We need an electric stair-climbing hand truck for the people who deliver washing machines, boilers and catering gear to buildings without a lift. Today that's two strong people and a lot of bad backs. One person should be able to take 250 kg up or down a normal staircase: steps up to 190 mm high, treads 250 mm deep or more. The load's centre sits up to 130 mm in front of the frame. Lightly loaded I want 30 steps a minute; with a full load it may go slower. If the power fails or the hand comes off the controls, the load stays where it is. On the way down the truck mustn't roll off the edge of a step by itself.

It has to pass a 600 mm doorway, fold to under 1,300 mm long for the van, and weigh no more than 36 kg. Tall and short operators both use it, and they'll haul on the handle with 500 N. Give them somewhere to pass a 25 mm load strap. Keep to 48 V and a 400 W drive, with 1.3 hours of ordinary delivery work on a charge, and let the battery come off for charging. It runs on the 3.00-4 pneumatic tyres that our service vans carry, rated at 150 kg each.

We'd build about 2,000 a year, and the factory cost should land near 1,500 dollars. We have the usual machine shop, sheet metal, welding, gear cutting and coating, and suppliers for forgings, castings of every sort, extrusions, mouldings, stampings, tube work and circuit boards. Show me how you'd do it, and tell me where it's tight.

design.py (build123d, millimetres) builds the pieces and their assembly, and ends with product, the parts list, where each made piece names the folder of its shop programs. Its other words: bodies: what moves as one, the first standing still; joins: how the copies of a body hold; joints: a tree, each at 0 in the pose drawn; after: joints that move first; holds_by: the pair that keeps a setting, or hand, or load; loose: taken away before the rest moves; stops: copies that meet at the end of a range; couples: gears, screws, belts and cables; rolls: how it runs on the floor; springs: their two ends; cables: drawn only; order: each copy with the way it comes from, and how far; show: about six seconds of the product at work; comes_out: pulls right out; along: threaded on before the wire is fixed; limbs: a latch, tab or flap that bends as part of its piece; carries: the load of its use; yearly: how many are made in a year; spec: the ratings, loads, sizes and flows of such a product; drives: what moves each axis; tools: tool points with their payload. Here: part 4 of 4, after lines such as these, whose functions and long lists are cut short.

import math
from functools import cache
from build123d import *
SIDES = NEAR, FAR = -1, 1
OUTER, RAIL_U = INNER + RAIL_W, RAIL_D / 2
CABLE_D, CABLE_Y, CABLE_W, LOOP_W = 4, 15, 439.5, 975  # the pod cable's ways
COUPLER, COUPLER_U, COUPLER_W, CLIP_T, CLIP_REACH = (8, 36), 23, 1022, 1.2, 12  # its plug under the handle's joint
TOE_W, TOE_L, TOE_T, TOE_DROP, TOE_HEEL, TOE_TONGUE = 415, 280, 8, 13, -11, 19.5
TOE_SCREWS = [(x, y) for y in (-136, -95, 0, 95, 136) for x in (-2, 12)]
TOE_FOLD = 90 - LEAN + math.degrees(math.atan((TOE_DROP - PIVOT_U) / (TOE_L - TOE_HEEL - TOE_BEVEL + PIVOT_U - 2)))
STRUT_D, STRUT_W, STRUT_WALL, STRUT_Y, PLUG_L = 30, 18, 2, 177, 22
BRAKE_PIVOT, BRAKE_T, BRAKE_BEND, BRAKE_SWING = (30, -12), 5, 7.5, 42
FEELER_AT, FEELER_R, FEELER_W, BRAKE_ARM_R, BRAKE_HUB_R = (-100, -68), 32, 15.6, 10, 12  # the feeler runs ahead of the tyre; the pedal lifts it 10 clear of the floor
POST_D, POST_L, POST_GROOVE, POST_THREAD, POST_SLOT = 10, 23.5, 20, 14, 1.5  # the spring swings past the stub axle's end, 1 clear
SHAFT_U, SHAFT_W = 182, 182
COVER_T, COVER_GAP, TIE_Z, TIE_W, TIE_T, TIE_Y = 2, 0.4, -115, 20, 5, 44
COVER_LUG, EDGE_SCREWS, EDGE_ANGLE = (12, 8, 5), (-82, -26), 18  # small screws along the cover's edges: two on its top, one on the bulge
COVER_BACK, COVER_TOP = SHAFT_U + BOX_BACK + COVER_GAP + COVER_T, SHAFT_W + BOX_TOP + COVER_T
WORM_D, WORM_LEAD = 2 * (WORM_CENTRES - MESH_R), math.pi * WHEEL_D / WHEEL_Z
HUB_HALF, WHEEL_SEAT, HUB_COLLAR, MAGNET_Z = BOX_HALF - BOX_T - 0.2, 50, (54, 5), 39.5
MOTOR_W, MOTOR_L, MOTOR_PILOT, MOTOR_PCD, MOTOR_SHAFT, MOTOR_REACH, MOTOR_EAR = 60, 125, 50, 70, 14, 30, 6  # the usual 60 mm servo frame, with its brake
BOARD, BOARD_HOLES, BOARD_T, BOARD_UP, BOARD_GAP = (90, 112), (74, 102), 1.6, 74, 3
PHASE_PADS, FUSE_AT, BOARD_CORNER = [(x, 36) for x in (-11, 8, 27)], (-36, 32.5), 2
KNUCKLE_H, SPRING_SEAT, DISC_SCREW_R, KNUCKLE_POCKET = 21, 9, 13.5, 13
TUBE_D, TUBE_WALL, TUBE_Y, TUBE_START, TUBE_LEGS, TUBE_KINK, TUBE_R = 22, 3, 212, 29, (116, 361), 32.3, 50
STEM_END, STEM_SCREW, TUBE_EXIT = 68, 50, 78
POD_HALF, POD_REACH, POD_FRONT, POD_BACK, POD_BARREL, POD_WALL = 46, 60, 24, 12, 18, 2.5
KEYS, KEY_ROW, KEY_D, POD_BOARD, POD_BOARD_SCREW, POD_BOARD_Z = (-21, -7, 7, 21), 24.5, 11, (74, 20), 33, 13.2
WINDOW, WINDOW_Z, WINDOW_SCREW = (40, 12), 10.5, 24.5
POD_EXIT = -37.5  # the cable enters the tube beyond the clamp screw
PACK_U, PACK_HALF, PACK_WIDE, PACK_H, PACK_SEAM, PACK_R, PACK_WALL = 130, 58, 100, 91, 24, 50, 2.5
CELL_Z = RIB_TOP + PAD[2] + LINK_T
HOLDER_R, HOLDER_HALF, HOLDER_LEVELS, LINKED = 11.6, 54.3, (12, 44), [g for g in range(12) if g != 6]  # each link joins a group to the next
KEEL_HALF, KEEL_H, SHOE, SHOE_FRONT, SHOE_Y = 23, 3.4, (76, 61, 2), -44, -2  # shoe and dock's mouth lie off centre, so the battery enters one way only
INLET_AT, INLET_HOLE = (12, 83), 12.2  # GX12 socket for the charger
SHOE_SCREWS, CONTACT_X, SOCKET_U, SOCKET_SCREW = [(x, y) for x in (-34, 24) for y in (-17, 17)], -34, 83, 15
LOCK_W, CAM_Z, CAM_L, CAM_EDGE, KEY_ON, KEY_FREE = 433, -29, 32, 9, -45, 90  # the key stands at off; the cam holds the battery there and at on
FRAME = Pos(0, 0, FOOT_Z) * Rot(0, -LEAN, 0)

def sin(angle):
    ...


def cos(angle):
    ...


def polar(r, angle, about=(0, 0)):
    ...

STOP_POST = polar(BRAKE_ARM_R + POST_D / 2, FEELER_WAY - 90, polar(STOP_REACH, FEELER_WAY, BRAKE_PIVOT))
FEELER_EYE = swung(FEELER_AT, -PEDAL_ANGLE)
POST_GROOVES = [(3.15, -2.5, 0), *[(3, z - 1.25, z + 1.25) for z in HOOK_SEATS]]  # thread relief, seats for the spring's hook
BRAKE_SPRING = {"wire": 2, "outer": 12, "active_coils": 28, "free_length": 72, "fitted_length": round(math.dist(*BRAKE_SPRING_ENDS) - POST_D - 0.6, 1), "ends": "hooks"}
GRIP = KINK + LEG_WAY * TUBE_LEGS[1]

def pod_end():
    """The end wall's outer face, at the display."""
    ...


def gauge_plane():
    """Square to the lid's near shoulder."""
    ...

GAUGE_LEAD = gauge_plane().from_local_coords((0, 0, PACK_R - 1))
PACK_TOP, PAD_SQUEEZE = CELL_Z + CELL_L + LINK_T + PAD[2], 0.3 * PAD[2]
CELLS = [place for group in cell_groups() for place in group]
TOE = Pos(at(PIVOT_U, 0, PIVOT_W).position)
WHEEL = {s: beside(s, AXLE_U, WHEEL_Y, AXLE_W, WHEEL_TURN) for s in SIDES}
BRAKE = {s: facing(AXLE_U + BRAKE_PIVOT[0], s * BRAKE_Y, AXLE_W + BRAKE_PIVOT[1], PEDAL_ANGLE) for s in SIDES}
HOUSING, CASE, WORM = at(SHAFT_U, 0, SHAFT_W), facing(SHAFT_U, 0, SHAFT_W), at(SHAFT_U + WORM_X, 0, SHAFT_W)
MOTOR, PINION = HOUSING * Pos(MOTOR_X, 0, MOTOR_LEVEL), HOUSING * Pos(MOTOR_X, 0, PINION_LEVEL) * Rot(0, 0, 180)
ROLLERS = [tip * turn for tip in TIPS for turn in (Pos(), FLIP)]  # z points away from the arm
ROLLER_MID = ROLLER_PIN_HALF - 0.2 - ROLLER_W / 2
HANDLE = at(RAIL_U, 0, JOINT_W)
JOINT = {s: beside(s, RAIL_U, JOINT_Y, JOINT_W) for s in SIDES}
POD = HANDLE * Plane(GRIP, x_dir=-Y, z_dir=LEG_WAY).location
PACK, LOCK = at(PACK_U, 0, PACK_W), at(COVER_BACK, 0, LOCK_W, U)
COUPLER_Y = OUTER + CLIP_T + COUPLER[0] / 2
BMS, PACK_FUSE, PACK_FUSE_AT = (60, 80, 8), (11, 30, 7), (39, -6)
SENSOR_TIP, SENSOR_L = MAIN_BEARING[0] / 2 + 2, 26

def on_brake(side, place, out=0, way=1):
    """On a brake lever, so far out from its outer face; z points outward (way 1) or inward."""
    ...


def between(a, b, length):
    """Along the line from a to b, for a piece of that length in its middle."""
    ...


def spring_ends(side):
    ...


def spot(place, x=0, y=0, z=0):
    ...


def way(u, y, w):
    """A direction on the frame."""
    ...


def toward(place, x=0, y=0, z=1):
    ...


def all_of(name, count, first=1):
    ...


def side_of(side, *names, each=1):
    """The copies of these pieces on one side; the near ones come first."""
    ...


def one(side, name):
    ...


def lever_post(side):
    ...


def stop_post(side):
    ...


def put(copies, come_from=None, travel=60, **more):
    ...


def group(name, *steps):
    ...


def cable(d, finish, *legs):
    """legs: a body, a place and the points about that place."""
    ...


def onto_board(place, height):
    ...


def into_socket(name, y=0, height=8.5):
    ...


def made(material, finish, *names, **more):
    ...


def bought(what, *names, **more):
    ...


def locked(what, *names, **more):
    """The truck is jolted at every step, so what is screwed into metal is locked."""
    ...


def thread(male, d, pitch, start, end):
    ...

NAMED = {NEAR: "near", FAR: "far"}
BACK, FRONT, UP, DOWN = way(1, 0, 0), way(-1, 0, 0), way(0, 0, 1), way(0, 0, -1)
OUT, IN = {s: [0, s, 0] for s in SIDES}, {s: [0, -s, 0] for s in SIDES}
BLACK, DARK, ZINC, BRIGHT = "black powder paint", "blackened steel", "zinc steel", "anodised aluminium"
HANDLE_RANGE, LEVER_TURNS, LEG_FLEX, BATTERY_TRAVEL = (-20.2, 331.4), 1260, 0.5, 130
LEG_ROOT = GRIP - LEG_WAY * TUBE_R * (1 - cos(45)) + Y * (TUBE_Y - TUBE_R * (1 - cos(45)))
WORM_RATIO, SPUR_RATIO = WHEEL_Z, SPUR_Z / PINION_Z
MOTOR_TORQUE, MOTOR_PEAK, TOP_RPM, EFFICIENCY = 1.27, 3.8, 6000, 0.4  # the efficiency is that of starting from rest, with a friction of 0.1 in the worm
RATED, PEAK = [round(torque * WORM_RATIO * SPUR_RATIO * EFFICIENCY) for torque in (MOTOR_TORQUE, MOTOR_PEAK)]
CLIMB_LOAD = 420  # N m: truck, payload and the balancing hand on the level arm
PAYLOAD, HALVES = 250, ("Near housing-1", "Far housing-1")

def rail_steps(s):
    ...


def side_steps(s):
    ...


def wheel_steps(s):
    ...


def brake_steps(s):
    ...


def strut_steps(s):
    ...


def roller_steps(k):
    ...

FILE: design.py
def arm_steps(s):
    rollers = range(1 + 4 * (s == FAR), 5 + 4 * (s == FAR))
    return [
        group(f"{NAMED[s]} arm", put(one(s, "Arm hub")), put(one(s, "Climbing arm"), OUT[s], 20), put(side_of(s, "Roller pin", each=2), OUT[s], 40), *[step for k in rollers for step in roller_steps(k)]),
        put(f"@{NAMED[s]} arm", OUT[s], 70), put(one(s, "End plate"), OUT[s], 10), put(one(s, "Shaft screw"), OUT[s], 30)]


REDUCER_STEPS = [
    put("Gear case-1"), put(["Nose bearing outer ring-1", "Nose bearing inner ring-1"], UP, 30), put(["Lower worm bearing cup-1", "Lower worm bearing cone-1"], UP, 130), put("Main shim-2", OUT[NEAR], 70),
    group("hub", put("Hollow hub-1"), put("Wheel key-1", FRONT, 20), put("Worm wheel-1", OUT[NEAR], 80), put("Park magnet-1", DOWN, 10), put("Park magnet-2", UP, 10),
          *[put(side_of(s, "Main bearing outer ring", "Main bearing inner ring"), OUT[s], 50) for s in SIDES]),
    put("@hub", OUT[NEAR], 100),
    group("side cover", put("Side cover-1"), put(["O-ring-1", "Main shim-1"], OUT[FAR], 25)), put("@side cover", OUT[NEAR], 50), put(all_of("Side cover screw", 5), OUT[NEAR], 40),
    group("worm", put("Worm-1"), put(["Upper worm bearing cup-1", "Upper worm bearing cone-1"], UP, 50)),
    put("@worm", UP, 130, lead=round(WORM_LEAD, 3), at=spot(WORM)),  # pressed home into the lower cone, which stands on the anvil, clear of its cup
    put("Worm shim-1", UP, 40), put("Bore circlip-1", UP, 40),
    put("Worm key-1", path=[[3.5 * c for c in BACK], [30 * c for c in UP]]), put("Spur wheel-1", UP, 30), put("Shaft circlip-1", UP, 10), put("End cap-1", DOWN, 15),
    *[put(one(s, "Lip seal"), OUT[s], 15) for s in SIDES], put("Park sensor-1", UP, 30), put(all_of("Dowel", 2), UP, 15),
    group("motor", put(["Motor-1", "Motor rotor-1"]), put("Motor key-1", FRONT, 10), put("Pinion-1", DOWN, 30), put("Motor plate-1", DOWN, 75), put(all_of("Motor screw", 4), UP, 20)),
    put("@motor", UP, 40), put(all_of("Front plate screw", 2), UP, 25), put("Controller bracket-1", UP, 30), put(all_of("Rear plate screw", 2), UP, 25), put("Plug seal-1", UP, 10),
    put("Oil plug-1", UP, 20),
    put(["Thermal pad-1", *all_of("Board spacer", 4)], BACK, 20), put("Controller board-1", BACK, 20), put(all_of("Board screw", 4), BACK, 20)]

TOP_LINKS = [f"Cell link-{k}" for k, g in enumerate(LINKED, 1) if g % 2 == 0] + ["Cross link-1", "End link-2"]
LOW_LINKS = [f"Cell link-{k}" for k, g in enumerate(LINKED, 1) if g % 2] + ["End link-1"]
LINK_GROUPS = {**{f"Cell link-{k}": (g, g + 1) for k, g in enumerate(LINKED, 1)}, "Cross link-1": (6, 7), "End link-1": (0,), "End link-2": (12,)}
BATTERY_STEPS = [
    put("Battery base-1"), put("Charging socket-1", UP, 30), put("Charging socket nut-1", DOWN, 15), put("Battery shoe-1", DOWN, 20), put("Battery plug-1", DOWN, 20), put([*all_of("Plug screw", 2), *all_of("Shoe screw", 2)], DOWN, 20),
    group("cells", put("Cell holder-1"), put(all_of("Cell", len(CELLS)), UP, 30), put("Cell holder-2", UP, 40), put(TOP_LINKS, UP, 10), put(LOW_LINKS, DOWN, 10),
          put("Pack pad-1", DOWN, 10), put("Pack pad-2", UP, 10), put(["Protection board-1", "Pack fuse-1"], UP, 10)),
    put("@cells", UP, 60), put("Battery lid-1", UP, 80), put(all_of("Battery screw", 4), DOWN, 70), put("Charge gauge-1", toward(PACK * gauge_plane().location), 10)]

COVER_STEPS = [
    put("Housing cover-1"), put("Dock contacts-1", UP, 20), put(all_of("Contact screw", 2), DOWN, 20), put("Battery dock-1", UP, 30), put(all_of("Dock screw", 4), DOWN, 20),
    put(["Key switch-1", "Key switch plug-1"], FRONT, 15, turn={"at": spot(LOCK), "axis": FRONT, "angle": KEY_FREE}), put("Key switch nut-1", BACK, 10)]

POD_OUT, POD_END = toward(POD), toward(POD * pod_end().location)
POD_IN = [-c for c in POD_OUT]
HANDLE_STEPS = [
    put("Handle tube-1"), *[put(one(s, "Foam grip"), along="Handle tube-1") for s in SIDES], put("Tube grommet-1", OUT[FAR], 10), put("Tube grommet-2", toward(POD, 0, 1, 0), 10),
    group("pod", put("Pod front-1"), put("Display-1", path=[[-3 * c for c in POD_END], [30 * c for c in POD_IN]]), put(all_of("Display screw", 2), POD_END, 15), put("Keypad-1", POD_IN, 30),
          put("Pod board-1", POD_IN, 30), put(all_of("Pod board screw", 2), POD_IN, 30)),
    put("@pod", POD_OUT, 30), put("Pod back-1", POD_IN, 30), put([*all_of("Pod clamp screw", 2), *all_of("Pod screw", 3)], POD_IN, 45)]

CONTACTS = "blade connector, 2 poles, 60 V 40 A"
MOTOR_NAME = "brushless motor 48 V 400 W, 1.27 N m at 3000 rpm, 3.8 N m peak, 6000 rpm top, 60 mm flange, shaft 14 x 30, with spring-applied 1.5 N m holding brake, Hall sensors, thermistor and shaft seal"
COUPLER_NAME, INLET_NAME = "keyed in-line cable connector 8 x 36, 6 poles, 30 V 2 A, sealed", "GX aviation connector, 12 mm panel socket, 2 pins, 125 V, 5 A"
KEY_SWITCH = "key switch 60 V 2 A, on-off-release, with locking cam, M12 x 1"

product = {
    "name": "Electric stair-climbing hand truck, 250 kg",
    "yearly": 2000,
    "pieces": {
        **made("aluminium 6063-T6", BRIGHT, "Drive bar", "Mid bar", "Top bar"),
        **made("aluminium 6063-T6", "polished aluminium", "Slot cover", "Strut"),
        **made("aluminium 6061-T6", BRIGHT, "Near rail", "Far rail", "Foot bar", "Hinge bar", "Handle tube"),
        **made("aluminium 7075-T6", BRIGHT, "Toe plate"),
        **made("aluminium 6061-T6", "aluminium", "Roller core"),
        **made("aluminium 5052-H32", "brushed aluminium", "Near housing", "Far housing", "Housing tie", "Cover lug", "Housing cover", "Controller bracket"),
        **made("aluminium A356", BLACK, "Strut fitting", "Inner rim"),
        **made("aluminium A356", BLACK, "Wheel bracket", threads=[thread(False, 8, 1.25, (*STOP_POST, -STRUT_W / 2), (*STOP_POST, STRUT_W / 2))]),
        **made("aluminium A356", "aluminium", "Outer rim", inside="black paint"),
        **made("aluminium A356", "aluminium", "Gear case", "Side cover", "Motor plate"),
        **made("mild steel S235", ZINC, "Nut plate", "Battery shoe", "Rail sleeve", "Guard spacer", "Guard bush", "Axle spacer"),
        **made("structural steel S355", BLACK, "Near brake lever", "Far brake lever", "Climbing arm", "Arm hub", "End plate"),
        **made("free-cutting steel 11SMnPb30", ZINC, "Spring post", threads=[thread(True, 8, 1.25, (0, 0, POST_GROOVES[0][1]), (0, 0, -POST_THREAD))]),
        **made("alloy steel 42CrMo4", ZINC, "Toe pin", "Tooth disc", "Brake eccentric"),
        **made("alloy steel 42CrMo4", DARK, "Stub axle", "Climbing shaft"),
        **made("alloy steel 42CrMo4", BLACK, "Knuckle"),
        **made("alloy steel 42CrMo4", "ground steel", "Hollow hub"),
        **made("case-hardening steel 16MnCr5", "ground steel", "Worm", "Pinion", "Spur wheel"),
        **made("hardened shaft steel", "ground steel", "Roller pin"),
        **made("phosphor bronze", "bronze", "Worm wheel"),  # continuously cast gear bronze CuSn12Ni2
        **made("spring steel", ZINC, "Brake spring", "Release spring"),
        **made("steel DC01", "nickel", "Cell link", "Cross link", "End link"),
        **made("TPE", "#6e2a26 plastic", "Rail cap"),
        **made("PP", "black plastic", "Wheel guard"),
        **made("PA6", "black plastic", "Feeler wheel"),
        **made("PC-ABS", "black plastic", "Pod front", "Pod back"),
        **made("PC-ABS V0", "black plastic", "Battery base", "Battery lid", "Battery dock", "Cell holder"),
        **made("TPU", "black rubber", "Roller tread", "Brake shoe"),
        **made("silicone", "dark grey rubber", "Keypad"),
        **made("foam", "black foam", "Pack pad"),
        **made("FR4", "green plastic", "Controller board", "Pod board"),

        **locked("ISO7380 M8x40", "Bar screw", "Foot screw", finish=ZINC),
        **locked("ISO7380 M8x12", "Pin screw", "Roller screw", finish=ZINC),
        **locked("ISO7380 M5x35", "Mid bar screw", finish=DARK),
        **locked("ISO7380 M3x8", "Edge screw", finish=DARK),
        **locked("ISO7380 M4x6", "Clip screw", finish=ZINC),
        **locked("ISO7380 M4x8", "Cover screw", finish=ZINC),
        **locked("ISO7380 M4x10", "Stem screw", finish=ZINC),
        **locked("ISO7380 M10x25", "Shaft screw", finish=DARK),
        **locked("ISO4762 M5x16", "Motor screw", "Fitting screw", "Side cover screw", "Front plate screw", finish=DARK),
        **locked("ISO4762 M5x20", "Rear plate screw", finish=DARK),
        **locked("ISO7380 M5x25", "Guard screw", finish=ZINC),
        **locked("ISO7380 M5x12", "Brake screw", finish=DARK),
        **locked("ISO4762 M6x16", "Rim screw", finish=DARK),
        **locked("ISO4762 M6x20", "Bracket screw", finish=DARK),
        **locked("ISO4762 M8x20", "Flange screw", finish=DARK),
        **locked("ISO10642 M5x16", "Disc screw"),
        **locked("ISO10642 M5x20", "Toe screw", finish=ZINC),
        **locked("ISO10642 M6x40", "Housing screw", finish=DARK),
        **bought("ISO7045 M2x6", "Display screw"),
        **locked("ISO7045 M3x8", "Board screw"),
        **bought("ISO7045 M3x8", "Contact screw"),
        **bought("TAPPING 2.9x8", "Pod board screw"),
        **bought("TAPPING 2.9x19", "Pod screw"),
        **bought("TAPPING 3.9x9.5", "Shoe screw"),
        **bought("TAPPING 3.9x13", "Dock screw", "Plug screw"),
        **bought("TAPPING 3.9x16", "Battery screw"),
        **bought("TAPPING 3.9x35", "Pod clamp screw"),
        **bought("ISO7089 M8", "Foot washer", "Pin washer"),
        **bought("ISO7089 M16", "Axle washer"),
        **bought("wave spring washer DIN137 B 13 x 24 x 1.2, for M12", "Wave washer", material="spring steel", finish="bright steel", grams=3),
        **locked("ISO4032 M6", "Feeler nut"),
        **locked("ISO4032 M8", "Post nut"),
        **locked("ISO4035 M16", "Axle nut"),
        **bought("CLINCH M6", "Clinch nut"),
        **bought("ISO2338 4x12", "Dowel"),
        **bought("hardened dowel pin 8 m6 x 40, steel, ISO 8734", "Foot dowel", material="bearing steel 100Cr6", finish="ground steel", grams=15.8),
        **bought("flat sealing ring DIN 7603 10 x 14 x 1, copper, for M10", "Plug seal", material="copper", finish="copper", grams=0.65),
        **bought("large or penny washer ISO7093 M5, 15 x 1.2, zinc steel", "Guard washer", "Brake washer", material="mild steel", finish=ZINC, grams=1.5),
        **bought("ORING 105x2.5", "O-ring"),
        **bought("MAGNET 6x3", "Park magnet"),
        **bought("lithium-ion cell 18650, 3.7 V 2.6 Ah, 10 A", "Cell", material="mild steel", finish="#3f7f5f plastic", grams=45),
        **bought("BEARING 627", "Nose bearing outer ring", "Nose bearing inner ring"),
        **bought("BEARING 6004", "Wheel bearing outer ring", "Wheel bearing inner ring"),
        **bought("strain-relief grommet for a 4 mm cable, hole 8, curved 3 mm wall", "Tube grommet", material="rubber", finish="black rubber", grams=0.25),
        **bought("strain-relief grommet for a 4 mm cable, hole 8, flat 3 mm wall", "Rail grommet", material="rubber", finish="black rubber", grams=0.3),
        **bought("large or penny washer ISO7093 M8, 24 x 2, zinc steel", "Roller washer", material="mild steel", finish=ZINC, grams=6.2),
        **bought("thrust washer AS1629, 16 x 29 x 1", "Thrust washer", material="bearing steel 100Cr6", finish="bright steel", grams=3.6),
        **bought("flanged composite bush 12 x 14 x 9, flange 20", "Brake bush", material="mild steel strip with sintered bronze and PTFE lining", finish="tin-plated steel", grams=3.96),
        **bought("shim ring 58 x 68 x 0.5, steel, for a bearing's outer ring", "Main shim", material="steel", finish="steel", grams=3.8),
        **bought("shim ring 37 x 47 x 0.5, steel, DIN 988", "Worm shim", material="steel", finish="steel", grams=2.6),
        **bought("round spacer M3 x 3, bore 3.2, outside 6, nylon", "Board spacer", material="pa6", finish="natural white nylon", grams=0.07),
        **bought("bore circlip DIN 472 47 x 1.75, groove 49.5 x 1.85", "Bore circlip", material="spring steel", finish=DARK, grams=6.5, flexible=True),
        **bought("shaft circlip DIN 471 17 x 1, groove 16.2 x 1.1", "Shaft circlip", material="spring steel", finish=DARK, grams=0.83, flexible=True),
        **bought("DIN 6885 key 14 x 9 x 32", "Wheel key", material="steel C45", finish="bright steel", grams=29),
        **bought("DIN 6885 key 8 x 7 x 50", "Shaft key", material="steel C45", finish="bright steel", grams=21),
        **bought("DIN 6885 key 8 x 7 x 90", "Hub key", material="steel C45", finish="bright steel", grams=39),
        **bought("DIN 6885 key 5 x 5 x 20", "Worm key", "Motor key", material="steel C45", finish="bright steel", grams=3.7),
        **bought("shoulder screw 8 x 16, M6, ISO 7379, 12.9", "Feeler screw", material="alloy steel 12.9", finish=DARK, grams=13.5, threads=[thread(True, 6, 1, (0, 0, -2.6), (0, 0, -11))]),
        **bought("gearbox vent plug M10x1 with check valve, hexagon socket 5", "Oil plug", material="brass", finish="brass", grams=9, threads=[thread(True, 10, 1, (0, 0, -1), (0, 0, -7))]),
        **bought("deep groove ball bearing 61909, 45 x 68 x 12", "Main bearing outer ring", material="bearing steel 100Cr6", finish="ground steel", grams=85),
        **bought("deep groove ball bearing 61909, 45 x 68 x 12", "Main bearing inner ring", material="bearing steel 100Cr6", finish="ground steel", grams=50),
        **bought("ISO 355 taper roller bearing 30203", "Lower worm bearing cup", material="bearing steel 100Cr6", finish="ground steel", grams=25),
        **bought("ISO 355 taper roller bearing 30203", "Lower worm bearing cone", material="bearing steel 100Cr6", finish="ground steel", grams=50),
        **bought("ISO 355 taper roller bearing 30204", "Upper worm bearing cup", material="bearing steel 100Cr6", finish="ground steel", grams=40),
        **bought("ISO 355 taper roller bearing 30204", "Upper worm bearing cone", material="bearing steel 100Cr6", finish="ground steel", grams=80),
        **bought("needle roller bearing HK1616", "Needle cup", "Needles", material="bearing steel 100Cr6", finish="bright steel", grams=8),
        **bought("rotary shaft seal 45 x 62 x 8, type AS, nbr", "Lip seal", material="rubber", finish="black rubber", grams=23),
        **bought("gearbox sealing cap 30 x 6, nbr on a steel cup", "End cap", material="rubber", finish="black rubber", grams=7),
        **bought("pneumatic tyre 3.00-4 with inner tube, 260 x 85, 150 kg", "Tyre", material="rubber", finish="black rubber", grams=1080),
        **bought("clamping lever 63 mm with M8 x 40 stud", "Clamping lever", material="zinc die casting", finish=BLACK, grams=88, threads=[thread(True, 8, 1.25, (0, 0, 0), (0, 0, -40))]),
        **bought("foam grip sleeve 22 x 30, 210 long", "Foam grip", material="foam", finish="black foam", grams=14),
        **bought(MOTOR_NAME, "Motor", material="aluminium", finish="black paint", grams=1300),
        **bought(MOTOR_NAME, "Motor rotor", material="steel", finish="bright steel", grams=400),
        **bought("Hall switch M8 x 1, 5 to 24 V, with lead", "Park sensor", material="brass", finish="nickel", grams=12, threads=[thread(True, 8, 1, (0, 0, 0), (0, 0, SENSOR_L))]),
        **bought("thermal pad 3.5 mm, 3 W/mK, self-adhesive", "Thermal pad", material="acrylic foam", finish="grey rubber", grams=12),
        **bought("battery protection board 13S 48 V 30 A with balancer and thermistor", "Protection board", material="FR4", finish="blue plastic", grams=70),
        **bought("fuse 40 A 58 V, sealed, with solder tags", "Pack fuse", material="PA6", finish="black plastic", grams=8),
        **bought("charge gauge 48 V, membrane with test key and four lamps", "Charge gauge", material="PET", finish="#2f6f7e plastic", grams=3),
        **bought("LCD module 5 V, serial, 40 x 12 window", "Display", material="glass", finish="#7d887a plastic", grams=12,
                 threads=[thread(False, 2, 0.4, (s * WINDOW_SCREW, 0, -POD_WALL), (s * WINDOW_SCREW, 0, -POD_WALL - 5)) for s in SIDES]),
        **bought(f"{CONTACTS}, sockets", "Battery plug", material="PA6", finish="black plastic", grams=14),
        **bought(f"{CONTACTS}, blades", "Dock contacts", material="PA6", finish="black plastic", grams=16,
                 threads=[thread(False, 3, 0.5, (0, s * SOCKET_SCREW, 0), (0, s * SOCKET_SCREW, 8)) for s in SIDES]),
        **bought(COUPLER_NAME, "Cable socket", "Cable plug", material="PA6", finish="black plastic", grams=2),
        **bought("nylon P-clip 8 mm, 10 wide, M4, black", "Cable clip", material="pa6", finish="black plastic", grams=0.75, flexible=True),
        **bought(INLET_NAME, "Charging socket", material="zinc alloy, nickel plated", finish="nickel", grams=6, threads=[thread(True, 12, 1, (0, 0, 0), (0, 0, 9.5))]),
        **bought("panel nut M12 x 1, 14 across flats, 2 high", "Charging socket nut", material="brass, nickel plated", finish="nickel", grams=1, threads=[thread(False, 12, 1, (0, 0, 0), (0, 0, 2))]),
        **bought(KEY_SWITCH, "Key switch", material="zinc", finish="chrome", grams=28, threads=[thread(True, 12, 1, (0, 0, -COVER_T), (0, 0, 3))]),
        **bought(KEY_SWITCH, "Key switch plug", material="brass", finish="chrome", grams=20),
        **bought("panel nut M12 x 1, 15 across flats", "Key switch nut", material="brass", finish="chrome", grams=2, threads=[thread(False, 12, 1, (0, 0, 0), (0, 0, 3))]),
        **bought("cut key", "Key blade", material="brass", finish="nickel", grams=3.6),
        **bought("key cap", "Key bow", material="PP", finish="black plastic", grams=2.5),
        **bought("key ring 18, round wire 1.4", "Key ring", material="spring steel", finish="nickel", grams=0.6),
    },
    "bodies": {
        "frame": ["Near rail-1", "Far rail-1"],
        "toe": ["Toe plate-1", "Hinge bar-1", *all_of("Toe screw", len(TOE_SCREWS))],
        **{f"{NAMED[s]} wheel": [*side_of(s, "Tyre", "Outer rim", "Inner rim"), *side_of(s, "Rim screw", each=3), *side_of(s, "Wheel bearing outer ring", each=2)] for s in SIDES},
        **{f"{NAMED[s]} brake": [f"{NAMED[s].title()} brake lever-1", lever_post(s),
                                  *side_of(s, "Brake eccentric", "Brake shoe", "Brake washer", "Brake screw", "Feeler screw", "Feeler nut", "Post nut")] for s in SIDES},
        **{f"{NAMED[s]} feeler": side_of(s, "Feeler wheel") for s in SIDES},
        "arms": ["Hollow hub-1", "Worm wheel-1", "Wheel key-1", "Climbing shaft-1", "Hub key-1", *all_of("Roller pin", 4),
                 *[copy for s in SIDES for copy in side_of(s, "Park magnet", "Main bearing inner ring", "Shaft key", "Arm hub", "Climbing arm", "End plate", "Shaft screw")],
                 *[copy for name in ("Thrust washer", "Needles", "Roller washer", "Roller screw") for copy in all_of(name, 8)]],  # the needles roll between pin and cup
        **{f"roller {k}": [f"Roller core-{k}", f"Roller tread-{k}", f"Needle cup-{k}"] for k in range(1, 9)},
        "worm": ["Worm-1", "Lower worm bearing cone-1", "Upper worm bearing cone-1", "Worm key-1", "Spur wheel-1", "Shaft circlip-1"],
        "rotor": ["Motor rotor-1", "Motor key-1", "Pinion-1", "Nose bearing inner ring-1"],
        "handle": ["Handle tube-1", "Pod front-1", "Pod back-1", "Keypad-1", "Pod board-1", "Display-1", *all_of("Stem screw", 4), *all_of("Pod screw", 3),
                   *[copy for s in SIDES for copy in side_of(s, "Knuckle", "Tube grommet", "Foam grip", "Pod board screw", "Display screw", "Pod clamp screw")]],
        **{f"{NAMED[s]} lever": side_of(s, "Clamping lever") for s in SIDES},
        "battery": ["Battery base-1", "Battery lid-1", "Battery shoe-1", "Battery plug-1", "Protection board-1", "Pack fuse-1", "Charge gauge-1", "Charging socket-1", "Charging socket nut-1",
                    *all_of("Battery screw", 4), *all_of("Cell", len(CELLS)), *LINK_GROUPS, *[copy for name in ("Plug screw", "Shoe screw", "Cell holder", "Pack pad") for copy in all_of(name, 2)]],
        "lock": ["Key switch plug-1"],
        "keys": [*all_of("Key blade", 2), *all_of("Key bow", 2), "Key ring-1"],
    },
    "joins": [
        *[[one(s, "Rail cap"), f"{NAMED[s].title()} rail-1", "press"] for s in SIDES], *[[copy, "Foot bar-1", "press"] for copy in all_of("Foot dowel", 4)],
        *[[stop_post(s), one(s, "Wheel bracket"), "glue"] for s in SIDES],  # screwed in with thread lock
        *[[one(s, a), one(s, b), how] for s in SIDES for a, b, how in (("Brake shoe", "Brake eccentric", "overmould"), ("Climbing arm", "Arm hub", "weld"))],
        *[[copy, one(s, "Inner rim"), "press"] for s in SIDES for copy in side_of(s, "Wheel bearing outer ring", each=2)],
        *[[copy, one(s, "Wheel bracket"), "press"] for s in SIDES for copy in side_of(s, "Brake bush", each=2)],
        *[[copy, one(s, "Climbing arm"), "press"] for s in SIDES for copy in side_of(s, "Roller pin", each=2)],
        *[[f"{a}-{k}", f"Roller core-{k}", how] for k in range(1, 9) for a, how in (("Roller tread", "overmould"), ("Needle cup", "press"))],
        ["Near housing-1", "Far housing-1", "weld"], *[["Housing tie-1", half, "weld"] for half in HALVES],
        *[[copy, HALVES[k % 2], "weld"] for k, copy in enumerate(all_of("Cover lug", 6))],
        *[[copy, HALVES[k % 2], "press"] for k, copy in enumerate(all_of("Clinch nut", 6))],
        *[[copy, "Hollow hub-1", "press"] for copy in ("Worm wheel-1", *all_of("Main bearing inner ring", 2))],
        *[[copy, "Hollow hub-1", "glue"] for copy in all_of("Park magnet", 2)],
        *[[copy, "Gear case-1", "press"] for copy in ("Lip seal-2", "End cap-1", "Nose bearing outer ring-1", *all_of("Dowel", 2))],
        ["Lip seal-1", "Side cover-1", "press"], ["Cable clip-1", "Cable socket-1", "clamp"], ["Rail grommet-1", "Far rail-1", "snap"], *[[copy, "Handle tube-1", "snap"] for copy in all_of("Tube grommet", 2)],
        *[[f"{end} worm bearing cone-1", "Worm-1", "press"] for end in ("Lower", "Upper")],
        ["Bore circlip-1", "Gear case-1", "snap"], ["Shaft circlip-1", "Worm-1", "snap"], ["Pinion-1", "Motor rotor-1", "glue"],
        ["Park sensor-1", "Side cover-1", "glue"],  # set to its gap, then locked and sealed against the oil
        *[[copy, "Handle tube-1", "glue"] for copy in all_of("Foam grip", 2)],
        ["Thermal pad-1", "Controller bracket-1", "glue"], ["Pack pad-1", "Cell link-2", "glue"], ["Pack pad-2", "Cell link-1", "glue"],
        ["Charge gauge-1", "Battery lid-1", "glue"], ["Protection board-1", "Pack pad-2", "glue"], ["Pack fuse-1", "Pack pad-2", "glue"],
        *[[copy, f"Cell-{3 * g + k}", "weld"] for copy, groups in LINK_GROUPS.items() for g in groups for k in (1, 2, 3)],
        *[[cell, holder, "glue"] for holder in all_of("Cell holder", 2) for cell in all_of("Cell", len(CELLS))],
        *[join for k in (1, 2) for join in (["Key ring-1", f"Key bow-{k}", "linked"], [f"Key blade-{k}", f"Key bow-{k}", "press"])],
    ],
    "joints": [
        {"name": "climb", "type": "hinge", "on": "frame", "moves": "arms", "at": spot(CASE), "axis": [0, 1, 0]},
        {"name": "worm", "type": "hinge", "on": "frame", "moves": "worm", "at": spot(WORM), "axis": UP},
        {"name": "rotor", "type": "hinge", "on": "frame", "moves": "rotor", "at": spot(MOTOR), "axis": UP},
        *[{"name": f"roller {k}", "type": "hinge", "on": "arms", "moves": f"roller {k}", "at": spot(place, z=ROLLER_MID), "axis": [0, 1, 0]} for k, place in enumerate(ROLLERS, 1)],
        {"name": "toe", "type": "hinge", "on": "frame", "moves": "toe", "at": spot(TOE), "axis": [0, 1, 0], "range": [0, round(TOE_FOLD, 1)], "holds_by": ["Wave washer-1", "Hinge bar-1"]},
        *[{"name": f"{NAMED[s]} wheel", "type": "hinge", "on": "frame", "moves": f"{NAMED[s]} wheel", "at": spot(WHEEL[s]), "axis": [0, 1, 0]} for s in SIDES],
        *[{"name": f"{NAMED[s]} brake", "type": "hinge", "on": "frame", "moves": f"{NAMED[s]} brake", "at": spot(BRAKE[s]), "axis": [0, -1, 0], "range": [0, BRAKE_SWING]} for s in SIDES],
        *[{"name": f"{NAMED[s]} feeler", "type": "hinge", "on": f"{NAMED[s]} brake", "moves": f"{NAMED[s]} feeler", "at": spot(on_brake(s, FEELER_EYE, -BRAKE_T - FEELER_W / 2)), "axis": [0, 1, 0]} for s in SIDES],
        *[{"name": f"{NAMED[s]} lever", "type": "screw", "on": "frame", "moves": f"{NAMED[s]} lever", "at": spot(JOINT[s]), "axis": OUT[s], "pitch": 1.25, "range": [0, LEVER_TURNS + 720], "comes_out": True} for s in SIDES],
        {"name": "handle", "type": "hinge", "on": "frame", "moves": "handle", "at": spot(HANDLE), "axis": [0, 1, 0], "range": list(HANDLE_RANGE),
         "after": {"near lever": LEVER_TURNS, "far lever": LEVER_TURNS, "near leg": LEG_FLEX, "far leg": LEG_FLEX}, "holds_by": ["Knuckle-1", "Tooth disc-1"]},
        {"name": "lock", "type": "hinge", "on": "frame", "moves": "lock", "at": spot(LOCK), "axis": FRONT, "range": [KEY_ON, KEY_FREE], "holds_by": ["Key switch plug-1", "Key switch-1"]},
        {"name": "key", "type": "slide", "on": "lock", "moves": "keys", "at": spot(LOCK), "axis": BACK, "range": [0, 30], "loose": True},  # it draws out at off only
        {"name": "battery", "type": "slide", "on": "frame", "moves": "battery", "at": spot(PACK), "axis": BACK, "range": [0, BATTERY_TRAVEL], "comes_out": True, "after": {"lock": KEY_FREE},
         "holds_by": ["Key switch plug-1", "Battery shoe-1"]},
    ],
    "limbs": [{"name": f"{NAMED[s]} leg", "of": "Handle tube-1", "box": [[GRIP.X - TUBE_D, min(s * LEG_ROOT.Y, s * 230), GRIP.Z - TUBE_D], [TUBE_D, max(s * LEG_ROOT.Y, s * 230), 0]],
               "at": spot(HANDLE, LEG_ROOT.X, s * LEG_ROOT.Y, LEG_ROOT.Z), "axis": toward(POD, 0, s, 0), "range": [0, LEG_FLEX], "after": {f"{NAMED[s]} lever": LEVER_TURNS},
               "with": [one(s, "Knuckle"), *side_of(s, "Stem screw", each=2), *["Tube grommet-1"] * (s == FAR)]} for s in SIDES],
    "stops": [
        {"joint": "toe", "at": 0, "between": ["Hinge bar-1", "Foot bar-1"]}, {"joint": "toe", "at": round(TOE_FOLD, 1), "between": ["Toe plate-1", "Near rail-1"]},
        *[{"joint": "handle", "at": end, "between": ["Foam grip-1", "Near rail-1"]} for end in HANDLE_RANGE],
        *[{"joint": f"{NAMED[s]} brake", "at": 0, "between": [f"{NAMED[s].title()} brake lever-1", stop_post(s)]} for s in SIDES],
        *[{"joint": f"{NAMED[s]} brake", "at": BRAKE_SWING, "between": side_of(s, "Brake shoe", "Inner rim")} for s in SIDES],
        {"joint": "battery", "at": 0, "between": ["Battery base-1", "Battery dock-1"]},
    ],
    "couples": [
        {"follows": "worm", "drive": "climb", "ratio": -WORM_RATIO, "between": ["Worm-1", "Worm wheel-1"]},
        {"follows": "rotor", "drive": "worm", "ratio": -SPUR_RATIO, "between": ["Pinion-1", "Spur wheel-1"]},
    ],
    "springs": [
        *[{"copy": one(s, "Brake spring"), "from": ["frame", spot(between(*spring_ends(s), BRAKE_SPRING["fitted_length"]))],
           "to": [f"{NAMED[s]} brake", spot(between(*spring_ends(s), BRAKE_SPRING["fitted_length"]), z=BRAKE_SPRING["fitted_length"])]} for s in SIDES],
        *[{"copy": one(s, "Release spring"), "from": ["frame", spot(JOINT[s], z=-1.5)], "to": [f"{NAMED[s]} leg", spot(JOINT[s], z=SPRING_SEAT)]} for s in SIDES],
    ],
    # The controller draws 20 A at most from the battery, so the arms slow down as the load rises; top speed is for light loads.
    "drives": [{"joint": "climb", "by": ["Motor-1", "Motor rotor-1"], "rated": RATED, "peak": PEAK, "speed": round(6 * TOP_RPM / WORM_RATIO / SPUR_RATIO), "brake": True}],
    "tools": [{"on": "Toe plate-1", "at": spot(TOE, TOE_HEEL - TOE_L / 2, 0, -TOE_DROP), "payload_kg": PAYLOAD}],
    "rolls": {"along": [1, 0, 0], "wheels": [[f"{NAMED[s]} wheel", one(s, "Tyre")] for s in SIDES]},
    "carries": [{"on": ["Toe plate-1"], "newtons": round(9.81 * PAYLOAD)}],

    # Rails: 48 V (39 to 54.6), 20 A, from the cells through the pack's 40 A fuse and its 30 A protection board, the blade contacts and the controller's 30 A fuse to the three-phase bridge;
    #   a transistor in its return isolates the bridge while the key is off, and charges the capacitors softly when it is turned on;
    #   48 V through the key switch to the brake and the step-down converter: 12 V 0.3 A for the gate drivers, then 5 V 0.1 A for the Hall sensors and the pod, 3.3 V for the processor.
    # Motor: three phases of 4 mm2 on screw terminals, 17 A rated and 50 A peak. The shunt under the low-side transistors reads the phase current, and a comparator trips the drivers at 55 A.
    #   Hall sensors and winding thermistor share one plug; the park sensor has its own. A second thermistor lies between the transistors; either one hot ends the climb after the step in hand.
    # Pod: six cores with 5 V, ground, the display's line, run, direction and speed. The run line gates drivers and brake in hardware, past the processor;
    #   letting go of the run key, a broken core or the stop key takes it low. The stop key latches for as long as a stuck run key stays shut.
    #   Its two leads meet at a plug under the handle's joint; each is threaded with its crimped contacts bare, and these are then pushed into the board's plug.
    # The battery is charged on or off the truck, at 54.6 V and 2 A, by the socket in its underside and through the protection board.
    "cables": [
        cable(CABLE_D, "black rubber",
              ("handle", POD, [(0, KEY_ROW + 5, POD_BOARD_Z - 6), (-3, 29, 1), (-16, 30, -2), (-31, 28, -1), (POD_EXIT, 19, 0), (POD_EXIT, 10, 0), (POD_EXIT - 4, 2.5, 0), (-52, 0, 0), (-75, 0, 0),
                               (25 + TUBE_R - TUBE_Y, 0, 0), (TUBE_R - TUBE_Y, 0, 0), (-TUBE_Y + 14.6, 0, -14.6), (-TUBE_Y, 0, -TUBE_R),
                               (-TUBE_Y, 0, -TUBE_R - 25), (-TUBE_Y, 0, 45 - TUBE_LEGS[1]), (-TUBE_Y, 0, 20 - TUBE_LEGS[1])]),
              ("handle", HANDLE, [(-1.8, TUBE_Y, 0.5 - TUBE_LEGS[0]), (-1, TUBE_Y - 3, -97), (0, TUBE_Y, -84), (0, TUBE_Y + 8, -TUBE_EXIT), (0, TUBE_Y + 14, -TUBE_EXIT), (8, TUBE_Y + 23, -84)]),
              ("frame", FRAME, [(33, 240, 990), (45, 244, 964), (63, 246, 964), (70, 244, 1000), (64, 232, 1042), (50, 212, 1064), (34, 198, 1066),  # slack to wind once round the joint
                                (COUPLER_U + 1, COUPLER_Y, 1056), (COUPLER_U, COUPLER_Y, COUPLER_W + 6 + COUPLER[1] / 2)])),
        cable(CABLE_D, "black rubber",
              ("frame", FRAME, [(COUPLER_U, COUPLER_Y, COUPLER_W + 6 - COUPLER[1] / 2), (COUPLER_U - 1, 196, 998), (RAIL_U + 2, 198, 986), (RAIL_U, 196, LOOP_W + 2.5), (RAIL_U, 191, LOOP_W), (RAIL_U, 185, LOOP_W),
                                (RAIL_U, 180, LOOP_W - 9), (RAIL_U, 180, LOOP_W - 25), (RAIL_U, 180, LOOP_W - 50),
                                (RAIL_U, 180, 490), (RAIL_U, 180, 460), (RAIL_U, 177, 445), (RAIL_U, 166, CABLE_W), (RAIL_U - 1, 100, CABLE_W), (RAIL_U - 3, 30, CABLE_W), (RAIL_U + 1, 18, CABLE_W), (28, CABLE_Y, CABLE_W),
                                (45, CABLE_Y, CABLE_W), (75, 26, 435), (112, 36, 424), (140, 40, 395), (150, 40, 330)]), into_socket("pod")),
        *[cable(3.6, finish, ("frame", FRAME, [(SOCKET_U, 3.6 * s, COVER_TOP), (SOCKET_U + 4, 3.6 * s - 1, 436), (102, -8 + 3.6 * s, 432), (122, -18 + 3.6 * s, 424), (141, -22 + 3.6 * s, 402)]), into_socket("battery", 3.6 * s, 17))
          for s, finish in zip(SIDES, ("red rubber", "black rubber"))],
        *[cable(3.8, finish, ("frame", MOTOR, [(MOTOR_W / 2, y, MOTOR_L - 20), (46, y, MOTOR_L - 21), (63, (y + pad[0]) / 2, MOTOR_L - 29), (73, pad[0], MOTOR_L - 42)]), onto_board(pad, BOARD_T + 7))
          for y, pad, finish in zip((-4, 2, 8), PHASE_PADS, ("yellow rubber", "green rubber", "blue rubber"))],
        cable(4.5, "grey rubber", ("frame", MOTOR, [(*polar(MOTOR_W / 2, -25), MOTOR_L - 20), (42, -24, MOTOR_L - 22), (62, -36, MOTOR_L - 30), (80, -39, MOTOR_L - 55), (80, -30, 15)]), into_socket("motor")),
        cable(3, "black rubber", ("frame", MOTOR, [(*polar(MOTOR_W / 2, -45), MOTOR_L - 20), (34, -34, MOTOR_L - 22), (56, -45, MOTOR_L - 32), (74, -47, MOTOR_L - 60), (76, -44, 20)]), into_socket("brake", height=6)),
        cable(2.8, "grey rubber", ("frame", FRAME, [(SHAFT_U, -MAGNET_Z, SHAFT_W + SENSOR_TIP + SENSOR_L), (SHAFT_U - 3, -MAGNET_Z, 238), (168, -48, 250), (158, -49, 265), (155, -30, 284)]), into_socket("park")),
        cable(3, "black rubber", ("frame", FRAME, [(COVER_BACK - 14, -8, LOCK_W), (COVER_BACK - 15, -22, LOCK_W - 4), (150, -40, 400), (150, -42, 350)]), into_socket("key")),
        cable(2.4, "grey rubber", ("handle", POD, [(16, 50, WINDOW_Z), (16, 43, 7), (16, 37, 0.5), (16, 31, 1.5), (16, KEY_ROW + 5, POD_BOARD_Z - 6)])),
        cable(3.6, "red rubber", ("battery", PACK, [(50, -42, PACK_TOP - 0.5), (47.5, -32, 78.5), (PACK_FUSE_AT[0], PACK_FUSE_AT[1] - PACK_FUSE[1] / 2, 79.5)])),
        cable(3.6, "red rubber", ("battery", PACK, [(PACK_FUSE_AT[0], PACK_FUSE_AT[1] + PACK_FUSE[1] / 2, 79.5), (38, 16, 79.5), (BMS[0] / 2, 19, 80)])),
        cable(3.6, "black rubber", ("battery", PACK, [(-43, -71, CELL_Z - 0.2), (-44, -78, 11), (-44, -82, 24), (-44, -81, 58), (-44, -75, 75), (-44.5, -58, 80), (-42, -38, 80), (-BMS[0] / 2, -30, 80)])),
        *[cable(3.4, finish, ("battery", PACK, [(-BMS[0] / 2, 30 - k * 6, 80), (-41 - 4 * k, 38, 80), (-43 - 4 * k, 58, 79), (-38, 72, 78 + 3 * k), (-20, 79 + 2 * k, 68), (-13 + 5 * k, 83, 45), (-13 + 5 * k, 83, 16),
                                                (-18, 77 + 2 * k, 6), (-27 - 5 * k, 69 + 3 * k, 4.5), (-27 - 13 * k, 48, 4.5), (-27 - 13 * k, 17, 4.5), (-31.5 - 5 * k, 4, 3.5), (-32 - 4 * k, 0, -KEEL_H - SHOE[2])]))
          for k, finish in enumerate(("red rubber", "black rubber"))],
        cable(2.4, "red rubber", ("battery", PACK, [(*INLET_AT, PACK_WALL + 10), (12, 83, 30), (12, 83, 52), (12, 79, 68), (13, 70, 79), (14, 55, 81), (14, BMS[1] / 2, 80)])),  # two cores
        cable(1.2, "white rubber", ("battery", PACK, [(BMS[0] / 2, 25, 80), (42, 36, 79), (49.5, 55, 77), (49, 65, PACK_TOP - 2)])),  # the twelve balance leads, one to each link
        cable(2, "grey rubber", ("battery", PACK, [(BMS[0] / 2, -36, 80), (42, -42, 80), (43, -54, 79), (25, -70, 78), (8, -80, 66), (0, GAUGE_LEAD.Y, GAUGE_LEAD.Z - 8), (0, GAUGE_LEAD.Y, GAUGE_LEAD.Z + 1)])),
    ],
    "order": [
        *rail_steps(FAR), group("foot bar", put("Foot bar-1"), *[put(side_of(s, "Foot dowel", each=2), OUT[s], 20) for s in SIDES]), put("@foot bar", OUT[NEAR], 30),
        put([*all_of("Drive bar", 2), "Mid bar-1", "Top bar-1"], OUT[NEAR], 30), put("Slot cover-1", OUT[NEAR], 350),
        group("toe", put("Hinge bar-1"), put("Toe plate-1", [0, 0, -1], 20), put(all_of("Toe screw", len(TOE_SCREWS)), [0, 0, -1], 30),
              *[put(one(s, name), OUT[s], 30) for s in SIDES for name in ("Wave washer", "Toe pin")]),
        put("@toe", OUT[NEAR], 30), group("near rail", *rail_steps(NEAR)), put("@near rail", OUT[NEAR], 30), put("Rail grommet-1", OUT[FAR], 10),
        group("coupler", put(["Cable socket-1", "Cable plug-1"]), put("Cable clip-1", DOWN, 20)), put("@coupler", OUT[FAR], 15), put("Clip screw-1", OUT[FAR], 10),
        *[step for s in SIDES for step in (*side_steps(s), *strut_steps(s), *brake_steps(s), *wheel_steps(s), put(one(s, "Brake spring"), IN[s], 30))],
        group("drive", put("Far housing-1"), put("Near housing-1", OUT[NEAR], 20), put(all_of("Clinch nut", 6), BACK, 20), put(["Housing tie-1", *all_of("Cover lug", 6)], BACK, 20),
              group("reducer", *REDUCER_STEPS), put("@reducer", path=[[75 * c for c in UP], [220 * c for c in BACK]]), *[put(side_of(s, "Flange screw", each=4), OUT[s], 30) for s in SIDES],
              group("shaft", put("Climbing shaft-1"), put("Hub key-1", BACK, 10)), put("@shaft", OUT[NEAR], 180), put(all_of("Shaft key", 2), BACK, 10),
              *[step for s in SIDES for step in arm_steps(s)]),
        put("@drive", BACK, 300), put(all_of("Housing screw", 6), FRONT, 45),
        group("cover", *COVER_STEPS), put("@cover", BACK, 150), put(all_of("Cover screw", 2), BACK, 15),
        put(all_of("Edge screw", 4), UP, 15), put(all_of("Edge screw", 2, 5), way(cos(EDGE_ANGLE), 0, sin(EDGE_ANGLE)), 15),
        group("battery", *BATTERY_STEPS), put("@battery", BACK, BATTERY_TRAVEL),  # with the lock turned to release
        *[put(one(s, name), OUT[s], 45) for s in SIDES for name in ("Release spring", "Knuckle", "Clamping lever")],
        group("handle", *HANDLE_STEPS), put("@handle", DOWN, 45), put(all_of("Stem screw", 4)[::2], FRONT, 15), put(all_of("Stem screw", 4)[1::2], BACK, 15),
        put(all_of("Rail cap", 2), UP, 10),
        group("keys", put("Key ring-1"), *[put(copy, along="Key ring-1") for copy in all_of("Key bow", 2)], put("Key blade-1", FRONT, 15), put("Key blade-2", DOWN, 15)), put("@keys", BACK, 30),
    ],
    "show": [
        {"move": {"near lever": LEVER_TURNS, "far lever": LEVER_TURNS, "near leg": LEG_FLEX, "far leg": LEG_FLEX}, "seconds": 0.6},
        {"move": {"handle": 200}, "seconds": 1.4},
        {"move": {"near lever": 0, "far lever": 0, "near leg": 0, "far leg": 0}, "seconds": 0.6},
        {"move": {"roll": 250}, "seconds": 1},
        {"move": {"climb": 360}, "seconds": 3.5, "steady": True},
    ],
    "spec": {"grams": 30000, "size": [None, 539, None], "volts": 48, "watts": 400, "run_hours": 1.3,
             "loads": [{"on": "Handle tube-1", "newtons": 500, "way": toward(POD, 0, 1, 0), "at": spot(POD)}, {"joint": "climb", "newton_metres": CLIMB_LOAD}]},
}
